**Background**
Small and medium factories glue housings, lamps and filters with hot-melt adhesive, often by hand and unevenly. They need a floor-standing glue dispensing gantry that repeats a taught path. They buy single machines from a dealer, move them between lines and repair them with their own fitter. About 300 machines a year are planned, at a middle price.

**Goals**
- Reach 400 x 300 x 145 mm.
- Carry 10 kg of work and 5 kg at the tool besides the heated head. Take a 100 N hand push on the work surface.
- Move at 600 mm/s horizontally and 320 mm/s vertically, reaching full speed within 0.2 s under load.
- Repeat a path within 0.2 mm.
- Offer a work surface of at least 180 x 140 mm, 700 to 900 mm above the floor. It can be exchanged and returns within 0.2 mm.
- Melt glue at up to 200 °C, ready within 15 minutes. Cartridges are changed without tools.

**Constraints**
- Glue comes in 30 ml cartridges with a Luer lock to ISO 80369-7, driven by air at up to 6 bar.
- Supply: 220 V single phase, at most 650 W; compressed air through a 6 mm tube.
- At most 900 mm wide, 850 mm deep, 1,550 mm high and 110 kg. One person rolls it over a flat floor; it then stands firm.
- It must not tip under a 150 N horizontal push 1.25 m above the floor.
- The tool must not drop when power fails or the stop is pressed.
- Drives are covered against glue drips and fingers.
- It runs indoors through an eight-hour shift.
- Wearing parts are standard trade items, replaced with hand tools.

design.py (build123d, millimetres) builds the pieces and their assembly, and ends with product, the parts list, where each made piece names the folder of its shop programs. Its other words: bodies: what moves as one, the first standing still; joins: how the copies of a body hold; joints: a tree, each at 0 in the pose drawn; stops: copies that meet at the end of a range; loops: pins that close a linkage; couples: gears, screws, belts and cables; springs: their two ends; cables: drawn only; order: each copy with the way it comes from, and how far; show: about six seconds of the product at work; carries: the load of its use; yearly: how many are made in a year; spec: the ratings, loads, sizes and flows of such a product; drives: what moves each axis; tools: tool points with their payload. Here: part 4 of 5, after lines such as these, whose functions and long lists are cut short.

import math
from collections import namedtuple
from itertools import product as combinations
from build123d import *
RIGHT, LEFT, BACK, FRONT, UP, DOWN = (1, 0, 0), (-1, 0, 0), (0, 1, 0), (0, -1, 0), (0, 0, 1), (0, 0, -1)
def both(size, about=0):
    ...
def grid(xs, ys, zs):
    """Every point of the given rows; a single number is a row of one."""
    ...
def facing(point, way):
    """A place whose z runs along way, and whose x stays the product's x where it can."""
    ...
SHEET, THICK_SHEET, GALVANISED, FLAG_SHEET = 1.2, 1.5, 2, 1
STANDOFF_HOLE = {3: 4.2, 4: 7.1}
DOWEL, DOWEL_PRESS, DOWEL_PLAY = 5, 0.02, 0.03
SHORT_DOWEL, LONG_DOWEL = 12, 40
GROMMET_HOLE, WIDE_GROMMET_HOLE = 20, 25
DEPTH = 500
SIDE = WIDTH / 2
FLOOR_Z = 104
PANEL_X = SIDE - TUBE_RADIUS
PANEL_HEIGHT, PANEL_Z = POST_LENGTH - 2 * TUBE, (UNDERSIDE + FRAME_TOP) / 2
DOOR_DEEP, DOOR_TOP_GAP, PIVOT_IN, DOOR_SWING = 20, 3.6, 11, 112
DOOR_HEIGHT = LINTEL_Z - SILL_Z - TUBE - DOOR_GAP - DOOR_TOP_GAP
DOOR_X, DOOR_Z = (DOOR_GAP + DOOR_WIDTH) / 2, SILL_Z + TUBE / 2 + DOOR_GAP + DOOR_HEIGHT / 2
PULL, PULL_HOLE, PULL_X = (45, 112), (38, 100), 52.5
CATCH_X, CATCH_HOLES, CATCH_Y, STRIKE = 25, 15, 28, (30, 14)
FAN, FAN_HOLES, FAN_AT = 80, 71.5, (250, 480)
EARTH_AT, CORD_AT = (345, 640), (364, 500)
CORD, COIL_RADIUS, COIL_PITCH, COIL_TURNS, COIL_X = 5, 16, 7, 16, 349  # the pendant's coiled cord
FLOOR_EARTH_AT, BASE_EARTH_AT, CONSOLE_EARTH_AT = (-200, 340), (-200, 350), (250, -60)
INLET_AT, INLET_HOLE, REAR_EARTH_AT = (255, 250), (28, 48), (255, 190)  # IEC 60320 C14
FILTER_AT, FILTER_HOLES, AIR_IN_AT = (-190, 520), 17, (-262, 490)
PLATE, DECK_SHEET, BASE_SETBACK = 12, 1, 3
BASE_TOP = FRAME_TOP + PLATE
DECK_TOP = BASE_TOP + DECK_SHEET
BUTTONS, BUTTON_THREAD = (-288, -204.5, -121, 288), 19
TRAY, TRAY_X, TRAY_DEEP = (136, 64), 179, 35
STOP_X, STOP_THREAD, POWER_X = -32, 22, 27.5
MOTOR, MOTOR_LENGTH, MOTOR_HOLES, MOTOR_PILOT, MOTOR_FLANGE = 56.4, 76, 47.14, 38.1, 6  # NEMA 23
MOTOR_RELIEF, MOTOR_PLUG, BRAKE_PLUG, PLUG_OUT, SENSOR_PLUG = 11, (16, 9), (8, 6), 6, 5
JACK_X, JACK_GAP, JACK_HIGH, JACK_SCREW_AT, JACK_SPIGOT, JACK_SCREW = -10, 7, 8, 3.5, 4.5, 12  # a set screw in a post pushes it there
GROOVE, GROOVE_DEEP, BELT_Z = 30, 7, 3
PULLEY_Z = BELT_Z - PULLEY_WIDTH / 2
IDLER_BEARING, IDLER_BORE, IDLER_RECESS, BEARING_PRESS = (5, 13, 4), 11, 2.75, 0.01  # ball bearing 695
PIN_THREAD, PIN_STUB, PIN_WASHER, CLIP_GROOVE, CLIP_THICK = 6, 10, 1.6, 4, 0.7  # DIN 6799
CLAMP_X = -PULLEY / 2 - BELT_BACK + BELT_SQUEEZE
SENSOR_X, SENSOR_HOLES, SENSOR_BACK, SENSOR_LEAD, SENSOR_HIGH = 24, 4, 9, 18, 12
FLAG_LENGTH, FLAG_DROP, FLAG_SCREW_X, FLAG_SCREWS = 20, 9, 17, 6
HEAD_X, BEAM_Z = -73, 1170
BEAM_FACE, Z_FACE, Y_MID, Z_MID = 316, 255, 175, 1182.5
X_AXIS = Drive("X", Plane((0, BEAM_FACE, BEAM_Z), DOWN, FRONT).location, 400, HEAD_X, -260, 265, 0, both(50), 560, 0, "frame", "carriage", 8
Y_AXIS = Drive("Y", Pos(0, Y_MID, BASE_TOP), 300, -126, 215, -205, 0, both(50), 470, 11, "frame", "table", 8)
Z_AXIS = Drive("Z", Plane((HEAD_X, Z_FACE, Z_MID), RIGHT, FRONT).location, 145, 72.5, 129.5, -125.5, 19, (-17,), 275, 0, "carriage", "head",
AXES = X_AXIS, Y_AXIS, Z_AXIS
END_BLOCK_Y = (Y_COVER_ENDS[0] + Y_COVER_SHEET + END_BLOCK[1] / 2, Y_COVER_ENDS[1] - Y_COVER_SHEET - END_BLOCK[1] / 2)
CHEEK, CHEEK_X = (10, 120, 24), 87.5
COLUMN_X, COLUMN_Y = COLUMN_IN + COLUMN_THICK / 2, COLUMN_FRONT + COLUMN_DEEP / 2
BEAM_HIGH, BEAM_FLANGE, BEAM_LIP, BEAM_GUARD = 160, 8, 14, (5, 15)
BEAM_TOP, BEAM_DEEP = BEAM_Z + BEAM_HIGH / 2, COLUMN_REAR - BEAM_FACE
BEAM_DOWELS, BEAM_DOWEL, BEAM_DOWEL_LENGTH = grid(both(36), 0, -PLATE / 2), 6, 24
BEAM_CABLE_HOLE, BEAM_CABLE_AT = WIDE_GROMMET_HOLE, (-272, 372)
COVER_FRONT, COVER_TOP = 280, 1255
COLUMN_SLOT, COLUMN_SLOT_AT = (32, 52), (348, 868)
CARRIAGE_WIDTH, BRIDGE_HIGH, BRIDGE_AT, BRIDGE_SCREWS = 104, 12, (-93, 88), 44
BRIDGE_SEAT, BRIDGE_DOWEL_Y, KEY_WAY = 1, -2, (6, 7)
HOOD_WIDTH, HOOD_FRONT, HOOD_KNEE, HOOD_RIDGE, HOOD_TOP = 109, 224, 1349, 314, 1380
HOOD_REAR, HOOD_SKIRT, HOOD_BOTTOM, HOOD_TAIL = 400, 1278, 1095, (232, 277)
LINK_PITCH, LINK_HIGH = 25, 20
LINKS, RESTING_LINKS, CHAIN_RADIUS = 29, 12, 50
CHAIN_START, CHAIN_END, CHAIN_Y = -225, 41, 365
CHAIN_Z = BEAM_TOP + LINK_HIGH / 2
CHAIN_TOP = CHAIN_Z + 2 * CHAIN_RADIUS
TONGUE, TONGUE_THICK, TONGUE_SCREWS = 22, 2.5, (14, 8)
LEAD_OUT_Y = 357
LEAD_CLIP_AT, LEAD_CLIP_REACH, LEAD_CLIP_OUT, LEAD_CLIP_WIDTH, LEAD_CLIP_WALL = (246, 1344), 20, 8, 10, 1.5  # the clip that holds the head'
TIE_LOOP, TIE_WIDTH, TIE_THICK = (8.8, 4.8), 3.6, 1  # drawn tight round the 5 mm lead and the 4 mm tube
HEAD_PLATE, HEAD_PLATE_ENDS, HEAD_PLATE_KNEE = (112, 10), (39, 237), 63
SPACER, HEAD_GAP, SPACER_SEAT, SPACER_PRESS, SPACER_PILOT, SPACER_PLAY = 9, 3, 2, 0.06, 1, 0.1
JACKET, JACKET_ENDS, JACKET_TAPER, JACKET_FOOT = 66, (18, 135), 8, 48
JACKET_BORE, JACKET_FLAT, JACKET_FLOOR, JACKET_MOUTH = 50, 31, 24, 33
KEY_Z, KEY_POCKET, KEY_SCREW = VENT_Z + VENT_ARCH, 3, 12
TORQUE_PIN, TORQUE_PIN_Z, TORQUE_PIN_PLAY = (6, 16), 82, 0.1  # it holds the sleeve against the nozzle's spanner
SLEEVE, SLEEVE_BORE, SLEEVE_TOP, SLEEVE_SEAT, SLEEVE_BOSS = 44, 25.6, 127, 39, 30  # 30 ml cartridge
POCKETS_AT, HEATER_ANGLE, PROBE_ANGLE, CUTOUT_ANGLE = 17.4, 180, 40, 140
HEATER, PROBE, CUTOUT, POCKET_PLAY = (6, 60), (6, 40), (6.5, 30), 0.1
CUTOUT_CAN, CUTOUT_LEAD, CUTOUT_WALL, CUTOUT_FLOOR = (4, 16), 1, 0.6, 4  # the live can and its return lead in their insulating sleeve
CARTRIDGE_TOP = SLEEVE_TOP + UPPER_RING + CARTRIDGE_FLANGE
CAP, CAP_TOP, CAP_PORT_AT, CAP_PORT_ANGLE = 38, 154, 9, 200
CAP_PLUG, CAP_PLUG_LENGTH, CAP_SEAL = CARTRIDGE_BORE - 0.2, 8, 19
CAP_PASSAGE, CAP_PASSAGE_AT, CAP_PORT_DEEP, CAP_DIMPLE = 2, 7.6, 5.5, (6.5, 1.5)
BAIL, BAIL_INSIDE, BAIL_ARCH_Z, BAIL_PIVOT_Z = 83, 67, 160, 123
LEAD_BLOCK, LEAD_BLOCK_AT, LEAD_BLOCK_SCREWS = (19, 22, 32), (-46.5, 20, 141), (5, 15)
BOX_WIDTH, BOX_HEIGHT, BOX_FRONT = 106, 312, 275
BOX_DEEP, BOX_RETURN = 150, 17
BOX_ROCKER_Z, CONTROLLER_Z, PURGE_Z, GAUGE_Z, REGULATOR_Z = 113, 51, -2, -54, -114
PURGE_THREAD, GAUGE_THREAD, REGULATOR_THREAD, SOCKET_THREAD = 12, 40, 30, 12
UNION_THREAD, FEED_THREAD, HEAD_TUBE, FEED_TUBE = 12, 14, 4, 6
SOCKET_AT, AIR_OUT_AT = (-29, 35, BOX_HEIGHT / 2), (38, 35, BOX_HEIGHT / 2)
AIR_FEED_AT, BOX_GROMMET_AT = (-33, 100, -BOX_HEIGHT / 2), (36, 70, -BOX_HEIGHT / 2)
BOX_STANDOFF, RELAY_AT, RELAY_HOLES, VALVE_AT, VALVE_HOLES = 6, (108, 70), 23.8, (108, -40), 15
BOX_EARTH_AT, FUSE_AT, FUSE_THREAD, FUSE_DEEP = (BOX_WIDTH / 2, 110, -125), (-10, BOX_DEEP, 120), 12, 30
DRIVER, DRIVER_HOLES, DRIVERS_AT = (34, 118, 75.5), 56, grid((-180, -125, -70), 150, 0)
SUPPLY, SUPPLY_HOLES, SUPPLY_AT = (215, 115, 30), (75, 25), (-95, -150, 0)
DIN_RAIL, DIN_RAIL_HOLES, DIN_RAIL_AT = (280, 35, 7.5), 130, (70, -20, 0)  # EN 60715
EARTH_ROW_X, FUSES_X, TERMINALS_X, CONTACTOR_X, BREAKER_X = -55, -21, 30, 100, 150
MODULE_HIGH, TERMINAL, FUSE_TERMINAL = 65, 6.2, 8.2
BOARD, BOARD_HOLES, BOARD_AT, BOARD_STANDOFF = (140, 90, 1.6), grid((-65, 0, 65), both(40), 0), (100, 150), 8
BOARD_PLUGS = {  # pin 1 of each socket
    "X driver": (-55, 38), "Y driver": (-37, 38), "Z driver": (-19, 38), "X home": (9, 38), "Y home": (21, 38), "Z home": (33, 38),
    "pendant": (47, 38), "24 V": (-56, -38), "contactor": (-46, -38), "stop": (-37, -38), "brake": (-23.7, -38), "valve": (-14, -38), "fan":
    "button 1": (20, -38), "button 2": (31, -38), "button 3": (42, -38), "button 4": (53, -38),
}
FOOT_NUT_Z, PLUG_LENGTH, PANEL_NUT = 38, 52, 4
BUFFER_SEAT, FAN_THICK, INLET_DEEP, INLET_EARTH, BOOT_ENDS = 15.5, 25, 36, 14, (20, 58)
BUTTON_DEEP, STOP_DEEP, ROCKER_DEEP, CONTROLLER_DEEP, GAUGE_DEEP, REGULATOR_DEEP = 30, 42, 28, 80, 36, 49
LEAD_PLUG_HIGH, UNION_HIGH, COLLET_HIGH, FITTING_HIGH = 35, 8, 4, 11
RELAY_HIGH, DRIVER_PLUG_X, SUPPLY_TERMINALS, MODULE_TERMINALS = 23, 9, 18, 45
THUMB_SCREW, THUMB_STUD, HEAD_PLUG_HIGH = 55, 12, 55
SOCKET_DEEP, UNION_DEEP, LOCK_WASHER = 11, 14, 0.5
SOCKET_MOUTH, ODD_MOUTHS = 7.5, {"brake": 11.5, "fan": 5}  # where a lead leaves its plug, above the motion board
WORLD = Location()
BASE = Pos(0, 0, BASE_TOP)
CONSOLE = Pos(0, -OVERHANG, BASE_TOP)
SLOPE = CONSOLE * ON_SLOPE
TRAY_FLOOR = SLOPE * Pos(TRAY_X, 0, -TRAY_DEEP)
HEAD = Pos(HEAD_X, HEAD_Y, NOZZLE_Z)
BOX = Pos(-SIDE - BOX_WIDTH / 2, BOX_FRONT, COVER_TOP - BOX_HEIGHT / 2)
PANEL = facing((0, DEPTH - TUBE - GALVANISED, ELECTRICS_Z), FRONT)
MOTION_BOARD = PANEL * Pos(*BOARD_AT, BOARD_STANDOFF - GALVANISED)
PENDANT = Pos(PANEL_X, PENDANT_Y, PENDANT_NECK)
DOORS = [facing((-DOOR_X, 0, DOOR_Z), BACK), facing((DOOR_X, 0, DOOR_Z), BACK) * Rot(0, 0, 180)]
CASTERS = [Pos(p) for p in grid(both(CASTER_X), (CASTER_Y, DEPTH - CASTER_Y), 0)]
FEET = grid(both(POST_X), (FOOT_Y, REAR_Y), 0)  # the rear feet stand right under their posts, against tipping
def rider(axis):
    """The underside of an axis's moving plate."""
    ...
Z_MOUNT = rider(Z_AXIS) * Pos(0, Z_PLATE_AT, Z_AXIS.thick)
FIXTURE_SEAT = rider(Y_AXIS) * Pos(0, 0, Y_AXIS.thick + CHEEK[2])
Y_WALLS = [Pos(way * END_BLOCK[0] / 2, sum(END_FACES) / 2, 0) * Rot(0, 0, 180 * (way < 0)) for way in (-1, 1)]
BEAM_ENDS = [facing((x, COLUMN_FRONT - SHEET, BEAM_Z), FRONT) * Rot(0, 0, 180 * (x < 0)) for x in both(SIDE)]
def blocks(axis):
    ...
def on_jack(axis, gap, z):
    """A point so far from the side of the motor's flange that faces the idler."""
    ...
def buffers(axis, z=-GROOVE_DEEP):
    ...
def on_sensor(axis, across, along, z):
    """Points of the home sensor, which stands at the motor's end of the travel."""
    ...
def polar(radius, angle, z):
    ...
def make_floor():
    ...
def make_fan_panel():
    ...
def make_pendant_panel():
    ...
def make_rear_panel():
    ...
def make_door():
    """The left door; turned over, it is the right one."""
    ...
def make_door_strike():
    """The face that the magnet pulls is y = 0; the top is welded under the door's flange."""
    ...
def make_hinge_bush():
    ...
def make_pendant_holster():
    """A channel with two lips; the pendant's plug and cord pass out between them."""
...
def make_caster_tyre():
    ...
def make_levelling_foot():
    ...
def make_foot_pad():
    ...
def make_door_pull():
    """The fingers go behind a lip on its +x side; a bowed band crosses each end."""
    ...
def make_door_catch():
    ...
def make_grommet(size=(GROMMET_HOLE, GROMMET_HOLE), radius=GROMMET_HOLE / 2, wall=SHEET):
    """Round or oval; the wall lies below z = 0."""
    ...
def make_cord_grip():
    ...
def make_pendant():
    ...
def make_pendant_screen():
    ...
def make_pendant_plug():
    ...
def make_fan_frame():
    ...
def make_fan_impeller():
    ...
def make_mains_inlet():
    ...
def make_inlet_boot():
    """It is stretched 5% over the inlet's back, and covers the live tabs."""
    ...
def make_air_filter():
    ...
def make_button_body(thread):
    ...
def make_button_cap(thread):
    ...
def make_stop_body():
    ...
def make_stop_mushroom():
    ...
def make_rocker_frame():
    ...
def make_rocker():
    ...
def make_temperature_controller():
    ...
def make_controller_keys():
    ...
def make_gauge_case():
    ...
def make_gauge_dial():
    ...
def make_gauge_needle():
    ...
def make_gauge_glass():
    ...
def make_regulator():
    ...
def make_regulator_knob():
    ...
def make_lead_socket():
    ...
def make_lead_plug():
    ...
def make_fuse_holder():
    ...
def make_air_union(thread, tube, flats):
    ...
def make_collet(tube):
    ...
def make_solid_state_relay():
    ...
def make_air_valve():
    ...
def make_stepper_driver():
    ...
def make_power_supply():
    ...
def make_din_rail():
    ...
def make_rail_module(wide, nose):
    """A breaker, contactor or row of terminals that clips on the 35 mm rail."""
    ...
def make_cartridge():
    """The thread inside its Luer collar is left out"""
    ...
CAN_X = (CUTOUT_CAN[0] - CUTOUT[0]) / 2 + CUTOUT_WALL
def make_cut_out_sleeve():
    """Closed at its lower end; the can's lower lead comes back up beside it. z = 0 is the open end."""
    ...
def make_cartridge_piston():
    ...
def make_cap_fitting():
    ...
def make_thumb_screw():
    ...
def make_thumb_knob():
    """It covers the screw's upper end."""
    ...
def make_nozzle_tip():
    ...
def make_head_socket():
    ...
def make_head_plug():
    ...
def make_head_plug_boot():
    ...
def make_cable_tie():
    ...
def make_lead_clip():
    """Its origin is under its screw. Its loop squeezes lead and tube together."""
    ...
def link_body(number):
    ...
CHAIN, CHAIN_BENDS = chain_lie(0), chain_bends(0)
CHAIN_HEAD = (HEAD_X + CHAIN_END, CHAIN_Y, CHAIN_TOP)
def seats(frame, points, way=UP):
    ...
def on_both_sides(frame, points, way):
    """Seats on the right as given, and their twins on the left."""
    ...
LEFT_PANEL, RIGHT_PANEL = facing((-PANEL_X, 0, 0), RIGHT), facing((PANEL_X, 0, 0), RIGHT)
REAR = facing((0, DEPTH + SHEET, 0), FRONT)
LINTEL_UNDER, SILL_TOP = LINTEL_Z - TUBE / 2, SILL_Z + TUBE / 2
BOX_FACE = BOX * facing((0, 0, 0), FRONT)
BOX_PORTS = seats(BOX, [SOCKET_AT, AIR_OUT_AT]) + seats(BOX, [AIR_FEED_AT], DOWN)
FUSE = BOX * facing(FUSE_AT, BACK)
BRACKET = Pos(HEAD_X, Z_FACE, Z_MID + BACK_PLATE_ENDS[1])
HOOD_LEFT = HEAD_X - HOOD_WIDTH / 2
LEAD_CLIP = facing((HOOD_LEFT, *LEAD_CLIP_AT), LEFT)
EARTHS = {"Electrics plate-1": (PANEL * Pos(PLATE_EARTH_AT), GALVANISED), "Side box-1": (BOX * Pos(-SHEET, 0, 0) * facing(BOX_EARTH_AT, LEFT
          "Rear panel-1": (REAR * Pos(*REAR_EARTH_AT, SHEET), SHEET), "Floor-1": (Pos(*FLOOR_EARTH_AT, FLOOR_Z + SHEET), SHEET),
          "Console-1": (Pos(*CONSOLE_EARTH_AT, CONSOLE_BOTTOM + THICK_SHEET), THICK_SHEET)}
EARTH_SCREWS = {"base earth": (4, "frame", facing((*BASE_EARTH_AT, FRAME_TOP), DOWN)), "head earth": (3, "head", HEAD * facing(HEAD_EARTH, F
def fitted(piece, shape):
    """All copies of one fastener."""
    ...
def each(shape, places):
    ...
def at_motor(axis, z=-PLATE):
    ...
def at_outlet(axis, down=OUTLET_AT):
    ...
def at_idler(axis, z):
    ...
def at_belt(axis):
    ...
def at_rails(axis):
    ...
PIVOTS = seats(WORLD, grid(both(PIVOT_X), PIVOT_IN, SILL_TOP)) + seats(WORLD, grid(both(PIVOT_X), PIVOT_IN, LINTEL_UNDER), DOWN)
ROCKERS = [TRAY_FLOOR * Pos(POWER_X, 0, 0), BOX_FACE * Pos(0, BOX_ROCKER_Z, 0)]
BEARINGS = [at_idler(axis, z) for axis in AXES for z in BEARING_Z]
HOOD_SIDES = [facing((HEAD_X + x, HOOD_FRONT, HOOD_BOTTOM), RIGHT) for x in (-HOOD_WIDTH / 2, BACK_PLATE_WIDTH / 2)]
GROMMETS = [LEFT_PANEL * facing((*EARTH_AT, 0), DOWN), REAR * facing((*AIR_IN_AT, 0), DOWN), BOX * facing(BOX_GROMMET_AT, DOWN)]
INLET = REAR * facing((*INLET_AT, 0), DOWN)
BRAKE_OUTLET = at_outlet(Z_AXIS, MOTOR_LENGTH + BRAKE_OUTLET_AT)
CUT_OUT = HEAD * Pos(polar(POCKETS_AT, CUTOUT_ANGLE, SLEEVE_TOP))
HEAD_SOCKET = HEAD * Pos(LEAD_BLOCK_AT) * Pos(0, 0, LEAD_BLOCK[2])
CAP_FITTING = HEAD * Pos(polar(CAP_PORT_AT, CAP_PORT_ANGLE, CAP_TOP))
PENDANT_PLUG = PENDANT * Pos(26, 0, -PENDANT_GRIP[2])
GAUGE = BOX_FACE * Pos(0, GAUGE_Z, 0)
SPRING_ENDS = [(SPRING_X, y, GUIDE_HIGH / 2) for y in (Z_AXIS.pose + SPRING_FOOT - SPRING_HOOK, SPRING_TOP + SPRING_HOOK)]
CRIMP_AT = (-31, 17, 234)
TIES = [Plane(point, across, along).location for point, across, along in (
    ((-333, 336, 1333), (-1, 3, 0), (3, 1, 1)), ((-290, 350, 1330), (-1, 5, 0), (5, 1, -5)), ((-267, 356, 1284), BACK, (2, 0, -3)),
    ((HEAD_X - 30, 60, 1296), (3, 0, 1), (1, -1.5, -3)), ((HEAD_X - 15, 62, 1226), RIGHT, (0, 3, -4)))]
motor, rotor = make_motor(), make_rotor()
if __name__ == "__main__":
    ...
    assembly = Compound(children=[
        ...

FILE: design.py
        Pos(0, DEPTH / 2, FLOOR_Z) * make_floor(),  # Floor-1
        LEFT_PANEL * Pos(DEPTH / 2, PANEL_Z, 0) * make_fan_panel(),  # Fan panel-1
        RIGHT_PANEL * Pos(DEPTH / 2, PANEL_Z, -SHEET) * make_pendant_panel(),  # Pendant panel-1
        REAR * Pos(0, PANEL_Z, 0) * make_rear_panel(),  # Rear panel-1
        *each(make_door(), DOORS),  # Door
        *each(make_door_pull(), [facing((x, 0, DOOR_Z), FRONT) * Rot(0, 0, 180 * (x > 0)) for x in both(PULL_X)]),  # Door pull
        *each(make_door_strike(), seats(WORLD, grid(both(CATCH_X), DOOR_DEEP, DOOR_Z + DOOR_HEIGHT / 2 - SHEET))),  # Door strike
        *each(make_hinge_bush(), PIVOTS),  # Hinge bush
        *each(make_door_catch(), seats(WORLD, grid(both(CATCH_X), CATCH_Y, LINTEL_UNDER))),  # Door catch
        *each(make_caster_fork(), CASTERS),  # Caster fork
        *each(make_caster_axle(), CASTERS),  # Caster axle
        *each(make_caster_hub(), CASTERS),  # Caster hub
        *each(make_caster_tyre(), CASTERS),  # Caster tyre
        *each(make_levelling_foot(), seats(WORLD, FEET)),  # Levelling foot
        *each(make_foot_pad(), seats(WORLD, FEET)),  # Foot pad
        PENDANT * make_pendant_holster(),  # Pendant holster-1
        PENDANT * make_pendant(),  # Pendant-1
        PENDANT * make_pendant_screen(),  # Pendant screen-1
        PENDANT_PLUG * make_pendant_plug(),  # Pendant plug-1
        LEFT_PANEL * Pos(*FAN_AT, SHEET) * make_fan_frame(),  # Fan frame-1
        LEFT_PANEL * Pos(*FAN_AT, SHEET) * make_fan_impeller(),  # Fan impeller-1
        INLET * make_mains_inlet(),  # Mains inlet-1
        INLET * make_inlet_boot(),  # Inlet boot-1
        REAR * facing((*FILTER_AT, 0), DOWN) * make_air_filter(),  # Air filter-1
        *each(make_grommet(), GROMMETS),  # Grommet
        RIGHT_PANEL * Pos(*CORD_AT, 0) * make_cord_grip(),  # Cord grip-1
        PANEL * make_electrics_plate(),  # Electrics plate-1
        MOTION_BOARD * make_motion_board(),  # Motion board-1
        *each(make_stepper_driver(), seats(PANEL, DRIVERS_AT)),  # Stepper driver
        PANEL * Pos(SUPPLY_AT) * make_power_supply(),  # Power supply-1
        PANEL * Pos(DIN_RAIL_AT) * make_din_rail(),  # Mounting rail-1
        PANEL * Pos(EARTH_ROW_X, DIN_RAIL_AT[1], 0) * make_rail_module(4 * TERMINAL, MODULE_TERMINALS + 3),  # Earth terminals-1
        PANEL * Pos(FUSES_X, DIN_RAIL_AT[1], 0) * make_rail_module(4 * FUSE_TERMINAL, MODULE_HIGH - 8),  # Fuse terminals-1
        PANEL * Pos(TERMINALS_X, DIN_RAIL_AT[1], 0) * make_rail_module(10 * TERMINAL, MODULE_TERMINALS + 3),  # Terminal row-1
        PANEL * Pos(CONTACTOR_X, DIN_RAIL_AT[1], 0) * make_rail_module(45, MODULE_HIGH + 8),  # Contactor-1
        PANEL * Pos(BREAKER_X, DIN_RAIL_AT[1], 0) * make_rail_module(36, MODULE_HIGH),  # Breaker-1
        CONSOLE * make_console(),  # Console-1
        *each(make_console_cheek(), seats(CONSOLE, grid((-SIDE, SIDE - THICK_SHEET), 0, 0), RIGHT)),  # Console cheek
        TRAY_FLOOR * Pos(0, 0, -SHEET) * make_switch_tray(),  # Switch tray-1
        SLOPE * Pos(0, 0, -2 * THICK_SHEET) * make_blank_plate(),  # Blank plate-1
        *each(make_button_body(BUTTON_THREAD), seats(SLOPE, grid(BUTTONS, 0, 0))),  # Button
        *each(make_button_cap(BUTTON_THREAD), seats(SLOPE, grid(BUTTONS, 0, 0))),  # Button cap
        TRAY_FLOOR * Pos(STOP_X, 0, 0) * make_stop_body(),  # Emergency stop-1
        TRAY_FLOOR * Pos(STOP_X, 0, 0) * make_stop_mushroom(),  # Stop mushroom-1
        *each(make_rocker_frame(), ROCKERS),  # Rocker switch
        *each(make_rocker(), ROCKERS),  # Rocker
        BASE * make_base_plate(),  # Base plate-1
        BASE * make_deck(),  # Deck-1
        *each(make_y_end_block(), seats(BASE, grid(0, END_BLOCK_Y, 0))),  # Y end block
        *each(make_y_side_wall(), [BASE * wall for wall in Y_WALLS]),  # Y side wall
        BASE * make_y_cover(),  # Y cover-1
        rider(Y_AXIS) * make_saddle(),  # Saddle-1
        *each(make_saddle_cheek(), seats(rider(Y_AXIS), grid(both(CHEEK_X), 0, Y_AXIS.thick))),  # Saddle cheek
        FIXTURE_SEAT * make_fixture_plate(),  # Fixture plate-1
        *each(make_column(), seats(BASE, grid(both(COLUMN_X), COLUMN_Y, 0))),  # Column
        Pos(-SIDE, COLUMN_Y, DECK_TOP) * make_left_column_cover(),  # Left column cover-1
        Pos(SIDE, COLUMN_Y, DECK_TOP) * make_right_column_cover(),  # Right column cover-1
        facing((-SIDE, *COLUMN_SLOT_AT), LEFT) * make_grommet(COLUMN_SLOT, 8),  # Oval grommet-1
        X_AXIS.frame * make_beam(),  # Beam-1
        Pos(*BEAM_CABLE_AT, BEAM_TOP) * make_grommet((BEAM_CABLE_HOLE,) * 2, wall=BEAM_FLANGE),  # Beam grommet-1
        *each(make_beam_end(), BEAM_ENDS),  # Beam end
        Pos(0, COVER_FRONT, BEAM_Z) * make_beam_cover(),  # Beam cover-1
        X_AXIS.frame * Pos(0, 0, -BEAM_DEEP - SHEET) * make_beam_back(),  # Beam back-1
        rider(X_AXIS) * make_x_carriage(),  # X carriage-1
        *each(make_carriage_bridge(), seats(rider(X_AXIS), grid(BRIDGE_AT, 0, X_AXIS.thick - BRIDGE_SEAT))),  # Carriage bridge
        Z_AXIS.frame * make_z_back_plate(),  # Z back plate-1
        rider(Z_AXIS) * make_z_slide(),  # Z slide-1
        Z_MOUNT * make_z_plate(),  # Z plate-1
        Z_AXIS.frame * facing(SPRING_ENDS[0], BACK) * make_z_spring(),  # Z spring-1
        Pos(HEAD_X, HOOD_FRONT, HOOD_BOTTOM) * make_z_hood(),  # Z hood-1
        HOOD_SIDES[0] * make_z_left_side(),  # Z left side-1
        HOOD_SIDES[1] * make_z_right_side(),  # Z right side-1
        facing((HOOD_LEFT, LEAD_OUT_Y, CHAIN_TOP), LEFT) * make_grommet((WIDE_GROMMET_HOLE,) * 2),  # Hood grommet-1
        LEAD_CLIP * make_lead_clip(),  # Lead clip-1
        BRACKET * make_chain_bracket(),  # Chain bracket-1
        Pos(CHAIN[0][0]) * make_chain_foot(),  # Chain foot-1
        *each(make_chain_link(), [Pos(pin) * Rot(0, -slope, 0) for pin, slope in CHAIN]),  # Chain link
        Pos(CHAIN_HEAD) * Rot(0, 180, 0) * make_chain_head(),  # Chain head-1
        *each(make_rail(X_AXIS.rail_length), at_rails(X_AXIS)),  # X rail
        *each(make_rail(Y_AXIS.rail_length), at_rails(Y_AXIS)),  # Y rail
        *each(make_rail(Z_AXIS.rail_length), at_rails(Z_AXIS)),  # Z rail
        *each(make_guide_block(), [s for axis in AXES for s in seats(axis.frame * Pos(0, axis.pose, 0), blocks(axis))]),  # Guide block
        *each(motor, map(at_motor, AXES[:2])),  # Motor
        *each(rotor, map(at_motor, AXES[:2])),  # Rotor
        at_motor(Z_AXIS) * motor,  # Z motor-1
        at_motor(Z_AXIS) * rotor,  # Z rotor-1
        at_motor(Z_AXIS, -PLATE - MOTOR_LENGTH) * make_brake(),  # Z brake-1
        *each(make_plug(MOTOR_PLUG, PLUG_OUT), map(at_outlet, AXES[:2])),  # Motor plug
        at_outlet(Z_AXIS) * make_plug(MOTOR_PLUG, PLUG_OUT),  # Z motor plug-1
        BRAKE_OUTLET * make_plug(BRAKE_PLUG, PLUG_OUT),  # Brake plug-1
        *each(make_jack_post(), [axis.frame * facing(on_jack(axis, JACK_GAP, -PLATE), DOWN) for axis in AXES]),  # Jack post
        *each(make_pulley(), [at_motor(axis, PULLEY_Z) for axis in AXES]),  # Pulley
        at_belt(X_AXIS) * make_belt(X_AXIS),  # X belt-1
        at_belt(Y_AXIS) * make_belt(Y_AXIS),  # Y belt-1
        at_belt(Z_AXIS) * make_belt(Z_AXIS),  # Z belt-1
        *each(make_idler_pin(), [at_idler(axis, -GROOVE_DEEP) for axis in AXES]),  # Idler pin
        *each(make_idler_wheel(), [at_idler(axis, PULLEY_Z) for axis in AXES]),  # Idler wheel
        *each(make_ring(IDLER_BEARING[0], 7.6, IDLER_BEARING[2]), BEARINGS),  # Bearing inner ring
        *each(make_ring(8.1, *IDLER_BEARING[1:]), BEARINGS),  # Bearing outer ring
        *each(make_idler_spacer(), [at_idler(axis, BEARING_Z[0] + IDLER_BEARING[2]) for axis in AXES]),  # Idler spacer
        *each(make_e_clip(), [at_idler(axis, CLIP_Z) for axis in AXES]),  # E-clip
        *each(make_belt_jaw(), [rider(axis) * Pos(axis.belt, 0, 0) for axis in AXES]),  # Belt jaw
        *each(make_belt_clamp(), [rider(axis) * Pos(axis.belt + CLAMP_X, 0, 0) for axis in AXES]),  # Belt clamp
        *each(make_buffer(), seats(Z_AXIS.frame, buffers(Z_AXIS))),  # Buffer
        *each(make_home_sensor(), [axis.frame * Pos(on_sensor(axis, [0], 0, 0)[0]) * Rot(0, 0, 180 * (axis.motor < 0)) for axis in AXES]),  # Home sensor
        *each(make_plug((4, SENSOR_PLUG), 4), [axis.frame * Pos(on_sensor(axis, [SENSOR_HOLES], 3 + SENSOR_PLUG / 2, SENSOR_HIGH - 4)[0]) for axis in AXES]),  # Sensor plug
        *each(make_home_flag(), [rider(axis) * Pos(axis.belt + FLAG_SCREW_X, 0, 0) for axis in AXES]),  # Home flag
        *each(make_head_spacer(), seats(HEAD * Pos(0, HEAD_PLATE[1] - SPACER_SEAT, 0), HEAD_SCREWS, BACK)),  # Head spacer
        HEAD * make_head_plate(),  # Head plate-1
        HEAD * make_jacket(),  # Jacket-1
        HEAD * Pos(0, 0, JACKET_FLOOR) * make_lower_ring(),  # Lower ring-1
        HEAD * make_sleeve(),  # Sleeve-1
        HEAD * Pos(0, 0, SLEEVE_TOP) * make_upper_ring(),  # Upper ring-1
        HEAD * facing(polar(POCKETS_AT, HEATER_ANGLE, SLEEVE_TOP), DOWN) * make_pin(*HEATER),  # Heater-1
        HEAD * facing(polar(POCKETS_AT, PROBE_ANGLE, SLEEVE_TOP), DOWN) * make_pin(*PROBE),  # Thermocouple-1
        CUT_OUT * Pos(CAN_X, 0, CUTOUT_FLOOR - CUTOUT[1]) * make_pin(*CUTOUT_CAN),  # Thermal cut-out-1
        CUT_OUT * make_cut_out_sleeve(),  # Cut-out sleeve-1
        HEAD * make_nozzle(),  # Nozzle-1
        HEAD * make_nozzle_tip(),  # Nozzle tip-1
        HEAD * make_cartridge(),  # Cartridge-1
        HEAD * make_cartridge_piston(),  # Cartridge piston-1
        HEAD * Pos(0, 0, CARTRIDGE_TOP - CAP_PLUG_LENGTH / 2) * make_o_ring(CAP_SEAL),  # Cap seal-1
        HEAD * Pos(0, 0, CARTRIDGE_TOP) * make_air_cap(),  # Air cap-1
        CAP_FITTING * make_cap_fitting(),  # Cap fitting-1
        CAP_FITTING * Pos(0, 0, FITTING_HIGH) * make_collet(HEAD_TUBE),  # Fitting collet-1
        HEAD * Pos(0, 0, BAIL_ARCH_Z) * make_bail(),  # Bail-1
        *each(make_bail_bush(), on_both_sides(HEAD, [(JACKET / 2, 0, BAIL_PIVOT_Z)], RIGHT)),  # Bail bush
        HEAD * Pos(0, 0, CAP_TOP - CAP_DIMPLE[1] + THUMB_SCREW) * make_thumb_screw(),  # Thumb screw-1
        HEAD * Pos(0, 0, CAP_TOP - CAP_DIMPLE[1] + THUMB_SCREW) * make_thumb_knob(),  # Thumb knob-1
        HEAD * Pos(LEAD_BLOCK_AT) * make_lead_block(),  # Lead block-1
        HEAD_SOCKET * make_head_socket(),  # Head socket-1
        HEAD_SOCKET * make_head_plug(),  # Head plug-1
        HEAD_SOCKET * make_head_plug_boot(),  # Head plug boot-1
        HEAD * facing(CRIMP_AT, RIGHT) * make_ring(2.2, 5.5, 12),  # Lead sleeve-1
        *each(make_cable_tie(), TIES),  # Cable tie
        BOX * make_side_box(),  # Side box-1
        BOX * facing((-BOX_WIDTH / 2, 0, 0), RIGHT) * make_box_lid(),  # Box lid-1
        BOX_FACE * Pos(0, CONTROLLER_Z, 0) * make_temperature_controller(),  # Temperature controller-1
        BOX_FACE * Pos(0, CONTROLLER_Z, 0) * make_controller_keys(),  # Controller keys-1
        BOX_FACE * Pos(0, PURGE_Z, 0) * make_button_body(PURGE_THREAD),  # Purge button-1
        BOX_FACE * Pos(0, PURGE_Z, 0) * make_button_cap(PURGE_THREAD),  # Purge button cap-1
        GAUGE * make_gauge_case(),  # Gauge-1
        GAUGE * make_gauge_dial(),  # Gauge dial-1
        GAUGE * Rot(0, 0, 220) * make_gauge_needle(),  # Gauge needle-1
        GAUGE * make_gauge_glass(),  # Gauge glass-1
        BOX_FACE * Pos(0, REGULATOR_Z, 0) * make_regulator(),  # Regulator-1
        BOX_FACE * Pos(0, REGULATOR_Z, 0) * make_regulator_knob(),  # Regulator knob-1
        BOX_PORTS[0] * make_lead_socket(),  # Lead socket-1
        BOX_PORTS[0] * make_lead_plug(),  # Lead plug-1
        FUSE * make_fuse_holder(),  # Fuse holder-1
        BOX_PORTS[1] * make_air_union(UNION_THREAD, HEAD_TUBE, 14),  # Air union-1
        BOX_PORTS[1] * Pos(0, 0, UNION_HIGH) * make_collet(HEAD_TUBE),  # Union collet-1
        BOX_PORTS[2] * make_air_union(FEED_THREAD, FEED_TUBE, 17),  # Feed union-1
        BOX_PORTS[2] * Pos(0, 0, UNION_HIGH) * make_collet(FEED_TUBE),  # Feed collet-1
        BOX * facing((BOX_WIDTH / 2 - BOX_STANDOFF, *RELAY_AT), LEFT) * make_solid_state_relay(),  # Solid-state relay-1
        BOX * facing((BOX_WIDTH / 2 - BOX_STANDOFF, *VALVE_AT), LEFT) * make_air_valve(),  # Air valve-1
        *fitted("Spring anchor", make_spring_anchor()),  # Spring anchor
        *fitted("End buffer", make_end_buffer()),  # End buffer
        *fitted("Torque pin", make_pin(*TORQUE_PIN)),  # Torque pin
        *fitted("Cap screw M3x8", make_cap_screw(3, 8)),  # Cap screw M3x8
        *fitted("Cap screw M3x12", make_cap_screw(3, 12)),  # Cap screw M3x12
        *fitted("Cap screw M4x8", make_cap_screw(4, 8)),  # Cap screw M4x8
        *fitted("Cap screw M4x10", make_cap_screw(4, 10)),  # Cap screw M4x10
        *fitted("Cap screw M4x16", make_cap_screw(4, 16)),  # Cap screw M4x16
        *fitted("Cap screw M4x25", make_cap_screw(4, 25)),  # Cap screw M4x25
        *fitted("Cap screw M5x12", make_cap_screw(5, 12)),  # Cap screw M5x12
        *fitted("Cap screw M5x20", make_cap_screw(5, 20)),  # Cap screw M5x20
        *fitted("Cap screw M5x25", make_cap_screw(5, 25)),  # Cap screw M5x25
        *fitted("Cap screw M5x40", make_cap_screw(5, 40)),  # Cap screw M5x40
        *fitted("Cap screw M6x12", make_cap_screw(6, 12)),  # Cap screw M6x12
        *fitted("Cap screw M6x25", make_cap_screw(6, 25)),  # Cap screw M6x25
        *fitted("Cap screw M8x12", make_cap_screw(8, 12)),  # Cap screw M8x12
        *fitted("Cap screw M8x20", make_cap_screw(8, 20)),  # Cap screw M8x20
        *fitted("Button screw M3x6", make_button_screw(3, 6)),  # Button screw M3x6
        *fitted("Button screw M3x8", make_button_screw(3, 8)),  # Button screw M3x8
        *fitted("Button screw M4x5", make_button_screw(4, 5)),  # Button screw M4x5
        *fitted("Button screw M4x6", make_button_screw(4, 6)),  # Button screw M4x6
        *fitted("Button screw M4x8", make_button_screw(4, 8)),  # Button screw M4x8
        *fitted("Button screw M4x10", make_button_screw(4, 10)),  # Button screw M4x10
        *fitted("Button screw M4x35", make_button_screw(4, 35)),  # Button screw M4x35
        *fitted("Button screw M5x16", make_button_screw(5, 16)),  # Button screw M5x16
        *fitted("Earth screw M3x6", make_button_screw(3, 6)),  # Earth screw M3x6
        *fitted("Earth screw M4x6", make_button_screw(4, 6)),  # Earth screw M4x6
        *fitted("Countersunk screw M4x16", make_countersunk_screw(4, 16)),  # Countersunk screw M4x16
        *fitted("Set screw M4x4", make_set_screw(4, 4)),  # Set screw M4x4
        *fitted("Set screw M4x12", make_set_screw(4, KEY_SCREW)),  # Set screw M4x12
        *fitted("Toothed lock washer M3", make_ring(3.2, 6, LOCK_WASHER)),  # Toothed lock washer M3
        *fitted("Toothed lock washer M4", make_ring(4.3, 8, LOCK_WASHER)),  # Toothed lock washer M4
        *fitted("Washer M6", make_ring(6.4, 12, PIN_WASHER)),  # Washer M6
        *fitted("Lock nut M4", make_lock_nut(4, 7, 3.2, 5)),  # Lock nut M4
        *fitted("Lock nut M6", make_lock_nut(6, 10, 5.2, 7)),  # Lock nut M6
        *fitted("Rivet nut M4", make_rivet_nut()),  # Rivet nut M4
        *fitted("Nut M3", make_nut(3, 5.5, 2.4)),  # Nut M3
        *fitted("Nut M4", make_nut(4, 7, 3.2)),  # Nut M4
        *fitted("Nut M14", make_nut(14, 21, 12.8)),  # Nut M14
        *fitted("Thin nut M12x1", make_nut(12, 18, 6)),  # Thin nut M12x1
        *fitted("Thin nut M14x1", make_nut(FEED_THREAD, 21, 7)),  # Thin nut M14x1
        *fitted("Panel nut M19", make_nut(BUTTON_THREAD, 22, PANEL_NUT)),  # Panel nut M19
        *fitted("Panel nut M22", make_nut(STOP_THREAD, 27, PANEL_NUT)),  # Panel nut M22
        *fitted("Panel nut M30", make_nut(REGULATOR_THREAD, 34, PANEL_NUT)),  # Panel nut M30
        *fitted("Panel nut M40", make_nut(GAUGE_THREAD, 46, PANEL_NUT)),  # Panel nut M40
        *fitted("Clinch nut M3", make_clinch_nut(3)),  # Clinch nut M3
        *fitted("Clinch nut M4", make_clinch_nut(4)),  # Clinch nut M4
        *fitted("Standoff M3x8", make_ring(3, STANDOFF_HOLE[3], BOARD_STANDOFF)),  # Standoff M3x8
        *fitted("Standoff M4x6", make_ring(4, STANDOFF_HOLE[4], BOX_STANDOFF)),  # Standoff M4x6
        *fitted("Stud M3x8", make_stud(3, 8)),  # Stud M3x8
        *fitted("Earth stud M4x12", make_stud(4, 12)),  # Earth stud M4x12
        *fitted("Dowel 5x12", make_pin(DOWEL, SHORT_DOWEL)),  # Dowel 5x12
        *fitted("Dowel 5x40", make_pin(DOWEL, LONG_DOWEL)),  # Dowel 5x40
        *fitted("Dowel 6x24", make_pin(BEAM_DOWEL, BEAM_DOWEL_LENGTH)),  # Dowel 6x24
    ])

# ---------------------------------------------------------------- cables and tubes


def spot(frame, *point):
    return tuple((frame * Pos(*point)).position)


def heading(place, way=UP):
    return rounded(Vector(spot(place, *way)) - place.position)


def rounded(vector):
    return [round(v, 3) for v in vector]


def laid(body, diameter, *corners):
    """Straight runs whose corners are bent at three diameters' radius."""
    points = [Vector(c) for c in corners]
    ways = [(b - a).normalized() for a, b in zip(points, points[1:])]
    marks = [(points[0], ways[0])]
    for corner, before, after in zip(points[1:], ways, ways[1:]):
        lead = 3.1 * diameter * math.tan(math.radians(before.get_angle(after) / 2))
        marks += [(corner - before * lead, before), (corner + after * lead, after)]
    return [[body, rounded(p), rounded(way)] for p, way in marks + [(points[-1], ways[-1])]]


def hung(body, start, points, end):
    """A free loop through points, which leaves along start and arrives along end."""
    points = [Vector(p) for p in points]
    ways = [Vector(start), *((b - a).normalized() + (c - b).normalized() for a, b, c in zip(points, points[1:], points[2:])), Vector(end)]
    return [[body, rounded(p), rounded(way.normalized())] for p, way in zip(points, ways)]


def backward(marks):
    return [[body, p, [-v for v in way]] for body, p, way in marks[::-1]]


def in_chain(y):
    """Through the middle of the links, from the beam to the carriage."""
    marks = []
    for number, (pin, slope) in enumerate(CHAIN, 1):
        if number == 1 or number >= RESTING_LINKS:
            link = Pos(pin) * Rot(0, -slope, 0)
            marks.append([link_body(number), rounded(spot(link, LINK_PITCH / 2, y - CHAIN_Y, 0)), heading(link, RIGHT)])
    return marks


def to_plate(diameter, corners, terminal):
    """On from the last corner, in its plane before the electrics plate, and square into a terminal."""
    (x, y, z), (to_x, _, to_z) = corners[-1], terminal
    dogleg = [(x, y, to_z)] if min(abs(to_x - x), abs(to_z - z)) > 6.5 * diameter else []
    return laid("frame", diameter, *corners, *dogleg, (to_x, y, to_z), terminal)


def jumper(diameter, start, end, lane):
    return to_plate(diameter, [start, (start[0], lane, start[2])], end)


def down_column(y):
    """Down the left column's duct and through the base plate's window."""
    under = BASE_TOP - 8
    return [(DUCT_X, y, under), (DROP_X, y, under), (DROP_X, y, 680), (DROP_X, y - 40, 630), (DROP_X, y - 40, 600)]


def from_beam(y):
    return [(DUCT_X, y, BEAM_LANE_Z), *down_column(y)]

def from_chain(y):
    return [(CHAIN_START - TONGUE, y, CHAIN_Z), (BEAM_CABLE_AT[0], y, CHAIN_Z), (BEAM_CABLE_AT[0], y, BEAM_LANE_Z), *from_beam(y)]


def from_box(y):
    x = spot(BOX, *BOX_GROMMET_AT)[0]
    return [(x, y, 935), (DUCT_X - 12, y, 880), (DUCT_X, y, 850), *down_column(y)]


def from_console(x, deep, lane, across=0):
    """From behind a switch on the slope, under the deck and over the lintel."""
    start, corner = spot(SLOPE, x, across, -deep), spot(SLOPE, x, across + 25 * bool(across), -deep - 18 * (not across))
    return [start, corner, (0.9 * x, -30, 662), (0.9 * x, lane, 662)]


def in_box(*points):
    return [spot(BOX, *p) for p in points]


def on_head(*points):
    return [spot(HEAD, *p) for p in points]


def on_driver(number, job):
    x, y, _ = DRIVERS_AT[number]
    return spot(PANEL, x + DRIVER_PLUG_X, y + {"signal": 30, "power": -8, "motor": -32}[job], DRIVER[2])


def on_board(plug):
    x, y = BOARD_PLUGS[plug]
    return spot(MOTION_BOARD, x + 1.25, y, BOARD[2] + ODD_MOUTHS.get(plug, SOCKET_MOUTH))


def on_supply(y):
    return spot(PANEL, SUPPLY_AT[0] + SUPPLY[0] / 2 - 8, SUPPLY_AT[1] + y, SUPPLY_TERMINALS)


def on_module(x, row):
    return spot(PANEL, x, DIN_RAIL_AT[1] + 30 * row, MODULE_TERMINALS)


def on_earth(number, row):
    return on_module(EARTH_ROW_X + (number - 1.5) * TERMINAL, row)


def on_fuse(number, row):
    return on_module(FUSES_X + (number - 1.5) * FUSE_TERMINAL, row)


def earth_lug(name):
    """Where the wire leaves an earth stud or screw."""
    return spot(EARTHS[name][0], 0, 0, 8) if name in EARTHS else spot(EARTH_SCREWS[name][2], 0, 0, 2)


def outlet(axis, out=0):
    return spot(at_outlet(axis), 0, 0, PLUG_OUT + out)


def sensor_lead(axis, behind):
    return [spot(axis.frame, *on_sensor(axis, [SENSOR_HOLES], along, z)[0]) for along, z in ((3 + SENSOR_PLUG, 10), (SENSOR_LEAD, 10), (SENSOR_LEAD, -behind))]


def under_ring(*points):
    """Points (radius, angle, height over the sleeve's top)."""
    return on_head(*(polar(radius, angle, SLEEVE_TOP + rise) for radius, angle, rise in points))


def tied(body, across, *ties):
    """Through each tie, so far from its middle."""
    return [[body, rounded(spot(tie, across, 0, z)), heading(tie)] for tie in ties for z in both(TIE_WIDTH / 2)]


def clipped(up):
    return [["carriage", rounded(spot(LEAD_CLIP, x, -LEAD_CLIP_REACH - up, LEAD_CLIP_OUT)), FRONT] for x in both(LEAD_CLIP_WIDTH / 2)[::-1]]


def coiled():
    """The pendant's cord, from where it leaves its grip."""
    marks = []
    for k in range(1, 4 * COIL_TURNS):
        x, y, z = polar(COIL_RADIUS, 90 * (k - 1), CORD_AT[1] - COIL_PITCH * k / 4)
        marks.append(["frame", rounded((COIL_X + x, CORD_AT[0] + COIL_RADIUS + y, z)), rounded(Vector(-y, x, -COIL_PITCH / math.tau).normalized())])
    return marks


def cable(diameter, finish, *legs):
    return {"d": diameter, "finish": finish, "through": [mark for leg in legs for mark in leg]}


DUCT_X, DROP_X, BEAM_LANE_Z = -324.5, -270, 1216
LANE = {"box mains": 341.5, "valve": 348, "air feed": 355, "heater": 354, "air": 360, "Z motor": 366, "brake": 372.5, "Z sensor": 377.5, "X sensor": 383, "X motor": 390}
BLACK, GREY, CLEAR_TUBE, WHITE_TUBE, BLUE_TUBE = "black rubber", "grey rubber", "#e4e8ea plastic", "white plastic", "blue plastic"
RED, YELLOW, EARTH, HOT_LEAD = "red rubber", "#e8cc30 rubber", "#7d8a3c rubber", "white silicone rubber"
OFF_CHAIN = HEAD_X + CHAIN_END - TONGUE
INLET_REAR = DEPTH + SHEET - INLET_DEEP
PLATE_EARTH = earth_lug("Electrics plate-1")
PENDANT_CORD = spot(PENDANT_PLUG, 0, 0, -PLUG_LENGTH)
HEAD_LEAD = spot(HEAD_SOCKET, 0, 0, HEAD_PLUG_HIGH)
FEED_PORT, OUT_PORT = (spot(port, 0, 0, UNION_HIGH + COLLET_HIGH) for port in BOX_PORTS[:0:-1])
CRIMP = spot(HEAD, *CRIMP_AT)
IN_TIE = {"lead": -2, "tube": 2.5}

# Supply rails
#   220 V, 3 A: mains inlet (6.3 A fuse, filter) -> 10 A breaker -> console rocker -> terminal row -> power supply, and side box.
#   220 V, 0.7 A in the side box: rocker -> 2 A fuse -> the controller's alarm contact -> solid-state relay -> thermal cut-out -> 150 W heater.
#   The temperature controller works the relay up to 200 C, and its alarm opens at 205 C; the cut-out opens at 216 C, under the seal's 230 and the cartridge's 240.
#   24 V, 14.6 A: power supply -> contactor (25 A), by 2 x 2.5 mm2 -> a 5 A fuse terminal for each of three drivers (4 A peak), by 2 x 0.75 mm2.
#   24 V, 1 A: power supply -> 3 A fuse terminal -> motion board and its 2 A fuse -> sensors, fan and both contacts of the stop.  5 V and 3.3 V are made on the board.
# Loads and inputs
#   X, Y and Z motors: stepper drivers 1 to 3, by 4 x 0.75 mm2; step, direction and enable come from the board. Motors, brake and sensors unplug where they sit.
#   Z brake (0.2 A), air valve (0.2 A), contactor coil and fan: the board's low-side outputs; the purge button bridges the valve's to the third core of its cable.
#   Three home sensors and four buttons: the board's inputs.  Pendant: the board's RS-232 port, by 2 m of coiled cord.
#   Thermocouple: temperature controller, by the heater lead's own screened type K pair and the type K contacts of its two connectors.
#   Emergency stop: one closed contact feeds the contactor's coil and the valve, the other the brake alone, which so sets while the drivers still hold.
#   If the mains fails, the board sees its 24 V sink and sets the brake at 22 V, before the drivers let go.
#   Earth: inlet -> stud on the electrics plate -> a terminal each for power supply, frame, rear panel, console, base plate and side box;
#   the heater lead carries it on from the side box to the head plate and the sleeve.
# A cable is drawn as one jacket with all its cores, out and return; the ring lugs under the earth nuts and the ties on the chain's combs are left out
# From the clip on the hood the head's lead and tube bow forward, before the beam, with slack for all of Z; the bow is drawn as if it went with the head
CABLES = [
    # mains and earth
    cable(6, BLACK, to_plate(6, [(INLET_AT[0], INLET_REAR, INLET_AT[1]), (INLET_AT[0], 375, INLET_AT[1])], on_module(BREAKER_X, -1))),
    cable(2.5, EARTH, to_plate(2.5, [(INLET_AT[0], y, INLET_AT[1] - INLET_EARTH) for y in (INLET_REAR, 420)], PLATE_EARTH)),
    cable(2.5, EARTH, jumper(2.5, PLATE_EARTH, on_earth(2, -1), 364)),
    cable(2.5, EARTH, jumper(2.5, on_supply(-15), on_earth(1, -1), 400)),
    cable(2.5, EARTH, jumper(2.5, earth_lug("Rear panel-1"), on_earth(3, -1), 370)),
    cable(2.5, EARTH, to_plate(2.5, [earth_lug("Floor-1")], on_earth(0, -1))),
    cable(2.5, EARTH, to_plate(2.5, [earth_lug("base earth")], on_earth(0, 1))),
    cable(2.5, EARTH, to_plate(2.5, [earth_lug("Console-1"), (*CONSOLE_EARTH_AT, 672), (CONSOLE_EARTH_AT[0], 335, 672)], on_earth(3, 1))),
    cable(5, BLACK, to_plate(5, from_console(TRAY_X + POWER_X + 6, TRAY_DEEP + 22, 290, 11), on_module(BREAKER_X, 1))),
    cable(5, BLACK, to_plate(5, from_console(TRAY_X + POWER_X - 6, TRAY_DEEP + 22, 283, 11), on_module(TERMINALS_X + 24, 1))),
    cable(5, BLACK, jumper(5, on_module(TERMINALS_X + 24, -1), on_supply(-38), 385)),
    cable(6, BLACK, to_plate(6, in_box((-4, ROCKER_DEEP, BOX_ROCKER_Z), (-4, 66.5, BOX_ROCKER_Z), (36, 66.5, BOX_ROCKER_Z)) + from_box(LANE["box mains"]), on_module(TERMINALS_X + 12, 1))),
    cable(2.5, EARTH, to_plate(2.5, [earth_lug("Side box-1")] + in_box((31.5, 110, -125), (31.5, 71, -125), (31.5, 71, -170))
                               + [(-341, 346, 885), (-351, 345, 815), (-351, *EARTH_AT), (-250, *EARTH_AT)], on_earth(1, 1))),
    # 24 V
    cable(8, RED, jumper(8, on_supply(38), on_module(CONTACTOR_X + 12, -1), 376)),
    cable(8, RED, jumper(8, on_module(CONTACTOR_X - 14, -1), on_fuse(1, -1), 385)),
    *(cable(5, RED, jumper(5, on_fuse(k, 1), on_driver(k, "power"), 365 - 6 * k)) for k in range(3)),
    cable(4, RED, jumper(4, on_supply(15), on_fuse(3, -1), 398)),
    cable(4, RED, jumper(4, on_fuse(3, 1), on_board("24 V"), 385)),
    cable(4, GREY, jumper(4, on_module(CONTACTOR_X - 12, 1), on_board("contactor"), 396)),
    cable(4, GREY, to_plate(4, from_console(TRAY_X + STOP_X, TRAY_DEEP + 34, 276, 10.5), on_board("stop"))),
    cable(3, BLACK, to_plate(3, [(SHEET + FAN_THICK - PANEL_X, FAN_AT[0], FAN_AT[1] - 38), (-280, FAN_AT[0], FAN_AT[1] - 38)], on_board("fan"))),
    # signals
    *(cable(4, GREY, jumper(4, on_board(f"{axis.name} driver"), on_driver(k, "signal"), 356 + 5 * k)) for k, axis in enumerate(AXES)),
    *(cable(4, GREY, to_plate(4, from_console(x, BUTTON_DEEP, 252 + 5 * k), on_board(f"button {k + 1}"))) for k, x in enumerate(BUTTONS)),
    cable(CORD, BLACK, hung("frame", DOWN, [PENDANT_CORD, (350, 130, 372), (343, 215, 330), (337, 325, 370)], (0, 1, 0.6)), backward(coiled()),
          to_plate(CORD, [(COIL_X, *CORD_AT), (PANEL_X - 21, *CORD_AT)], on_board("pendant"))),
    # motors, brake and sensors
    cable(6, GREY, to_plate(6, [outlet(X_AXIS), outlet(X_AXIS, 20), (DUCT_X, LANE["X motor"], outlet(X_AXIS, 20)[2]), *down_column(LANE["X motor"])], on_driver(0, "motor"))),
    cable(6, GREY, to_plate(6, [outlet(Y_AXIS), outlet(Y_AXIS, 30), (outlet(Y_AXIS, 30)[0], 342, outlet(Y_AXIS)[2])], on_driver(1, "motor"))),
    cable(6, GREY, backward(to_plate(6, from_chain(LANE["Z motor"]), on_driver(2, "motor"))), in_chain(LANE["Z motor"]),
          laid("carriage", 6, (OFF_CHAIN, LANE["Z motor"], CHAIN_TOP), (HEAD_X - 40, LANE["Z motor"], CHAIN_TOP), (HEAD_X - 40, LANE["Z motor"] + 1, outlet(Z_AXIS)[2]), outlet(Z_AXIS, 25), outlet(Z_AXIS))),
    cable(4, GREY, backward(to_plate(4, from_chain(LANE["brake"]), on_board("brake"))), in_chain(LANE["brake"]),
          laid("carriage", 4, *((x, LANE["brake"], z) for x, z in ((OFF_CHAIN, CHAIN_TOP), (HEAD_X - 28, CHAIN_TOP), (HEAD_X - 28, Z_MID + Z_AXIS.motor))), spot(BRAKE_OUTLET, 0, 0, PLUG_OUT))),
    cable(3, BLACK, to_plate(3, [*sensor_lead(X_AXIS, 30), (sensor_lead(X_AXIS, 30)[2][0], LANE["X sensor"] - 37, BEAM_LANE_Z - 6), (-218, LANE["X sensor"], BEAM_LANE_Z - 6),
                                 (DUCT_X, LANE["X sensor"], BEAM_LANE_Z - 6), *down_column(LANE["X sensor"])], on_board("X home"))),
    cable(3, BLACK, to_plate(3, sensor_lead(Y_AXIS, 80), on_board("Y home"))),
    cable(3, BLACK, backward(to_plate(3, from_chain(LANE["Z sensor"]), on_board("Z home"))), in_chain(LANE["Z sensor"]),
          laid("carriage", 3, *((x, LANE["Z sensor"], z) for x, z in ((OFF_CHAIN, CHAIN_TOP), (HEAD_X - 18, CHAIN_TOP), (HEAD_X - 18, 1278), (HEAD_X + 47, 1278))), *sensor_lead(Z_AXIS, 60)[::-1])),
    # side box and heater
    cable(4, GREY, to_plate(4, in_box((36, VALVE_AT[0] - 20, VALVE_AT[1]), (36, 73, VALVE_AT[1])) + from_box(LANE["valve"]), on_board("valve"))),
    cable(4, GREY, laid("frame", 4, *in_box((0, BUTTON_DEEP, PURGE_Z), (0, 96, PURGE_Z), (0, 96, VALVE_AT[1]), (24, 96, VALVE_AT[1])))),
    cable(3, BLACK, laid("frame", 3, *in_box((7, ROCKER_DEEP, 119), (7, 104, 119), (7, 104, 66), (7, CONTROLLER_DEEP, 66)))),
    cable(3, BLACK, laid("frame", 3, *in_box((FUSE_AT[0], ROCKER_DEEP, FUSE_AT[2]), (FUSE_AT[0], BOX_DEEP - FUSE_DEEP, FUSE_AT[2])))),
    cable(3, BLACK, laid("frame", 3, *in_box((FUSE_AT[0], 127, FUSE_AT[2] - 5), (FUSE_AT[0], 127, 57), (24, 127, 57)))),
    cable(2.5, EARTH, laid("frame", 2.5, earth_lug("Side box-1"), *in_box((-42, 110, -125), (-42, 110, 108), (-29, 39, 108), (-29, 39, BOX_HEIGHT / 2 - SOCKET_DEEP)))),
    cable(3, BLACK, laid("frame", 3, *in_box((-8, CONTROLLER_DEEP, 57), (-8, 96, 57), (24, 96, 57)))),
    cable(3, BLACK, laid("frame", 3, *in_box((24, 120, 84), (-27, 120, 84), (-27, 120, 130), (-27, 35, 130), (-27, 35, BOX_HEIGHT / 2 - SOCKET_DEEP)))),
    cable(2, YELLOW, laid("frame", 2, *in_box((-32, 35, BOX_HEIGHT / 2 - SOCKET_DEEP), (-32, 35, 100), (-32, 96, 100), (-16, 96, 38), (-16, CONTROLLER_DEEP, 38)))),
    cable(5, BLACK,
          hung("frame", UP, [spot(BOX_PORTS[0], 0, 0, LEAD_PLUG_HIGH), (-407, 313, 1321), (-383, 320, 1335), (-352, 329, 1330)], (1, 0.3, 0)), tied("frame", IN_TIE["lead"], TIES[0]),
          [["frame", (-312, 342, 1340), (1, 0.3, 0)]], tied("frame", IN_TIE["lead"], *TIES[1:3]), [["frame", (-232, LANE["heater"], CHAIN_Z), RIGHT]],
          in_chain(LANE["heater"]),
          hung("carriage", LEFT, [(OFF_CHAIN, LANE["heater"], CHAIN_TOP), (HOOD_LEFT, LANE["heater"], CHAIN_TOP)], LEFT),
          hung("carriage", (0, -1, -0.6), [(HOOD_LEFT - 17, 334, 1350), (HOOD_LEFT - 13, 300, 1324)], FRONT), clipped(IN_TIE["lead"]), tied("head", IN_TIE["lead"], *TIES[3:]),
          hung("head", (-0.2, 1, -0.2), [(HEAD_X - 24, 100, 1209), (HEAD_X - 39, 165, 1203), HEAD_LEAD], DOWN)),
    cable(2, YELLOW, hung("head", (0.5, 0, 1), [spot(HEAD_SOCKET, 5, -2, HEAD_PLUG_HIGH - 6), CRIMP], RIGHT),
          hung("head", RIGHT, on_head((-19, 17, 234), (8, 20, 244), (34, 17, 226), (41, 16, 197), (32, 19, 170), (24, 19, 149)), (-0.4, -0.1, -1)),
          laid("head", 2, *under_ring((25, PROBE_ANGLE, 11.5), (POCKETS_AT, PROBE_ANGLE, 2.4), (POCKETS_AT, PROBE_ANGLE, 0)))),
    # line, neutral and earth in one glass and silicone sleeve, through the jacket's wall; then on under the upper ring
    cable(4, HOT_LEAD, laid("head", 4, *on_head((-45, 19, 181), (-23.5, 19, 181), (-23.5, 19, 163), polar(43, CUTOUT_ANGLE, 148), polar(43, CUTOUT_ANGLE, MAINS_Z), polar(23, CUTOUT_ANGLE, MAINS_Z)))),
    cable(1.5, HOT_LEAD, laid("head", 1.5, *under_ring((23, CUTOUT_ANGLE, 4.8), (POCKETS_AT, CUTOUT_ANGLE, 4.8), (POCKETS_AT, CUTOUT_ANGLE, 0)))),
    cable(1.5, HOT_LEAD, laid("head", 1.5, *under_ring(*((POCKETS_AT - 0.8, angle, rise) for angle, rise in ((CUTOUT_ANGLE + 6, 0), (CUTOUT_ANGLE + 6, 4.8), (HEATER_ANGLE, 4.8), (HEATER_ANGLE, 0)))))),
    cable(1.5, HOT_LEAD, laid("head", 1.5, *under_ring((23, CUTOUT_ANGLE + 2, 3.2), *((POCKETS_AT + 0.8, angle, rise) for angle, rise in ((CUTOUT_ANGLE + 8, 4.8), (HEATER_ANGLE, 4.8), (HEATER_ANGLE, 0)))))),
    cable(1.5, EARTH, laid("head", 1.5, *under_ring((23, CUTOUT_ANGLE - 1, 2), (POCKETS_AT, CUTOUT_ANGLE - 6, 2)), earth_lug("sleeve earth"))),
    cable(1.5, EARTH, hung("head", RIGHT, [*on_head((-45, 21, 183.5), (-34, 21.5, 184), (-14, 25, 174), (-3, 26.5, 156)), earth_lug("head earth")], (0.5, 0.5, -1))),
    # air: filter -> regulator -> gauge, and valve -> cartridge
    cable(FEED_TUBE, WHITE_TUBE, hung("frame", DOWN, [FEED_PORT, (-404, 370, 897), (-368, 360, 876), (-346, LANE["air feed"], 878)], RIGHT),
          laid("frame", 6, (-344, LANE["air feed"], 878), (DUCT_X, LANE["air feed"], 878), *down_column(LANE["air feed"])[:2], (DROP_X, LANE["air feed"], 660),
               (AIR_IN_AT[0], 430, 560), (AIR_IN_AT[0], 430, AIR_IN_AT[1]), (AIR_IN_AT[0], DEPTH + SHEET + 20, AIR_IN_AT[1]), (FILTER_AT[0] - 26, DEPTH + SHEET + 20, AIR_IN_AT[1]))[1:]),
    cable(FEED_TUBE, BLUE_TUBE, laid("frame", 6, *in_box((*AIR_FEED_AT[:2], UNION_DEEP - BOX_HEIGHT / 2), (*AIR_FEED_AT[:2], REGULATOR_Z), (-10, 74, REGULATOR_Z), (-10, REGULATOR_DEEP, REGULATOR_Z)))),
    cable(4, BLUE_TUBE, laid("frame", 4, *in_box((0, REGULATOR_DEEP, -102), (0, 65, -102), (0, 65, GAUGE_Z), (0, GAUGE_DEEP, GAUGE_Z)))),
    cable(4, BLUE_TUBE, laid("frame", 4, *in_box((8, REGULATOR_DEEP, REGULATOR_Z), (8, 121, REGULATOR_Z), (8, 121, -44), (24, 121, -44)))),
    cable(4, BLUE_TUBE, laid("frame", 4, *in_box((24, 110, -36), (8, 110, -36), (8, 110, 12), (*AIR_OUT_AT[:2], 12), (*AIR_OUT_AT[:2], BOX_HEIGHT / 2 - UNION_DEEP)))),
    cable(HEAD_TUBE, CLEAR_TUBE,
          hung("frame", UP, [OUT_PORT, (-348, 322, 1310)], (0.1, 0.5, 1)), tied("frame", IN_TIE["tube"], TIES[0]),
          [["frame", (-313, 346.5, 1340), (1, 0.3, 0)]], tied("frame", IN_TIE["tube"], *TIES[1:3]), [["frame", (-232, LANE["air"], CHAIN_Z), RIGHT]],
          in_chain(LANE["air"]),
          hung("carriage", LEFT, [(OFF_CHAIN, LANE["air"], CHAIN_TOP), (HOOD_LEFT - 2, LANE["air"], CHAIN_TOP)], LEFT),
          hung("carriage", (0, -1, -0.6), [(HOOD_LEFT - 22, 336, 1350), (HOOD_LEFT - 18, 300, 1322)], FRONT), clipped(IN_TIE["tube"]), tied("head", IN_TIE["tube"], *TIES[3:]),
          hung("head", (0.1, 1, -0.7), on_head((-8, -68, 248), (-7, -28, 216)), (0, 1, -1.1)),
          hung("cap", (0, 0.7, -1), [*on_head((-8, -10.5, 191)), spot(CAP_FITTING, 0, 0, FITTING_HIGH + COLLET_HIGH)], DOWN)),
]

# ---------------------------------------------------------------- the list of pieces

WHITE, BLUE, ORANGE, ANODISED = "#f1f1ef paint", "#24408e paint", "#dd9a52 anodised aluminium", "aluminium"
TUBE_STEEL, SHEET_STEEL, ZINC_SHEET, ALUMINIUM = "mild steel S235", "steel DC01", "galvanised steel DX51D", "aluminium 6061-T6"


def made(material, finish, *names):
    return {name: {"folder": name.lower().replace(" ", "_"), "material": material, "finish": finish} for name in names}


def bought(sold_as, **parts):
    """One bought unit. Each part, its name with _ for a space: (material, finish) or (material, finish, more words)."""
    return {name.replace("_", " "): {"bought": sold_as, "material": part[0], "finish": part[1], **(part[2] if part[2:] else {})} for name, part in parts.items()}


def thread(male, size, pitch, start, end):
    return {"male": male, "d": size, "pitch": pitch, "from": list(start), "to": list(end)}
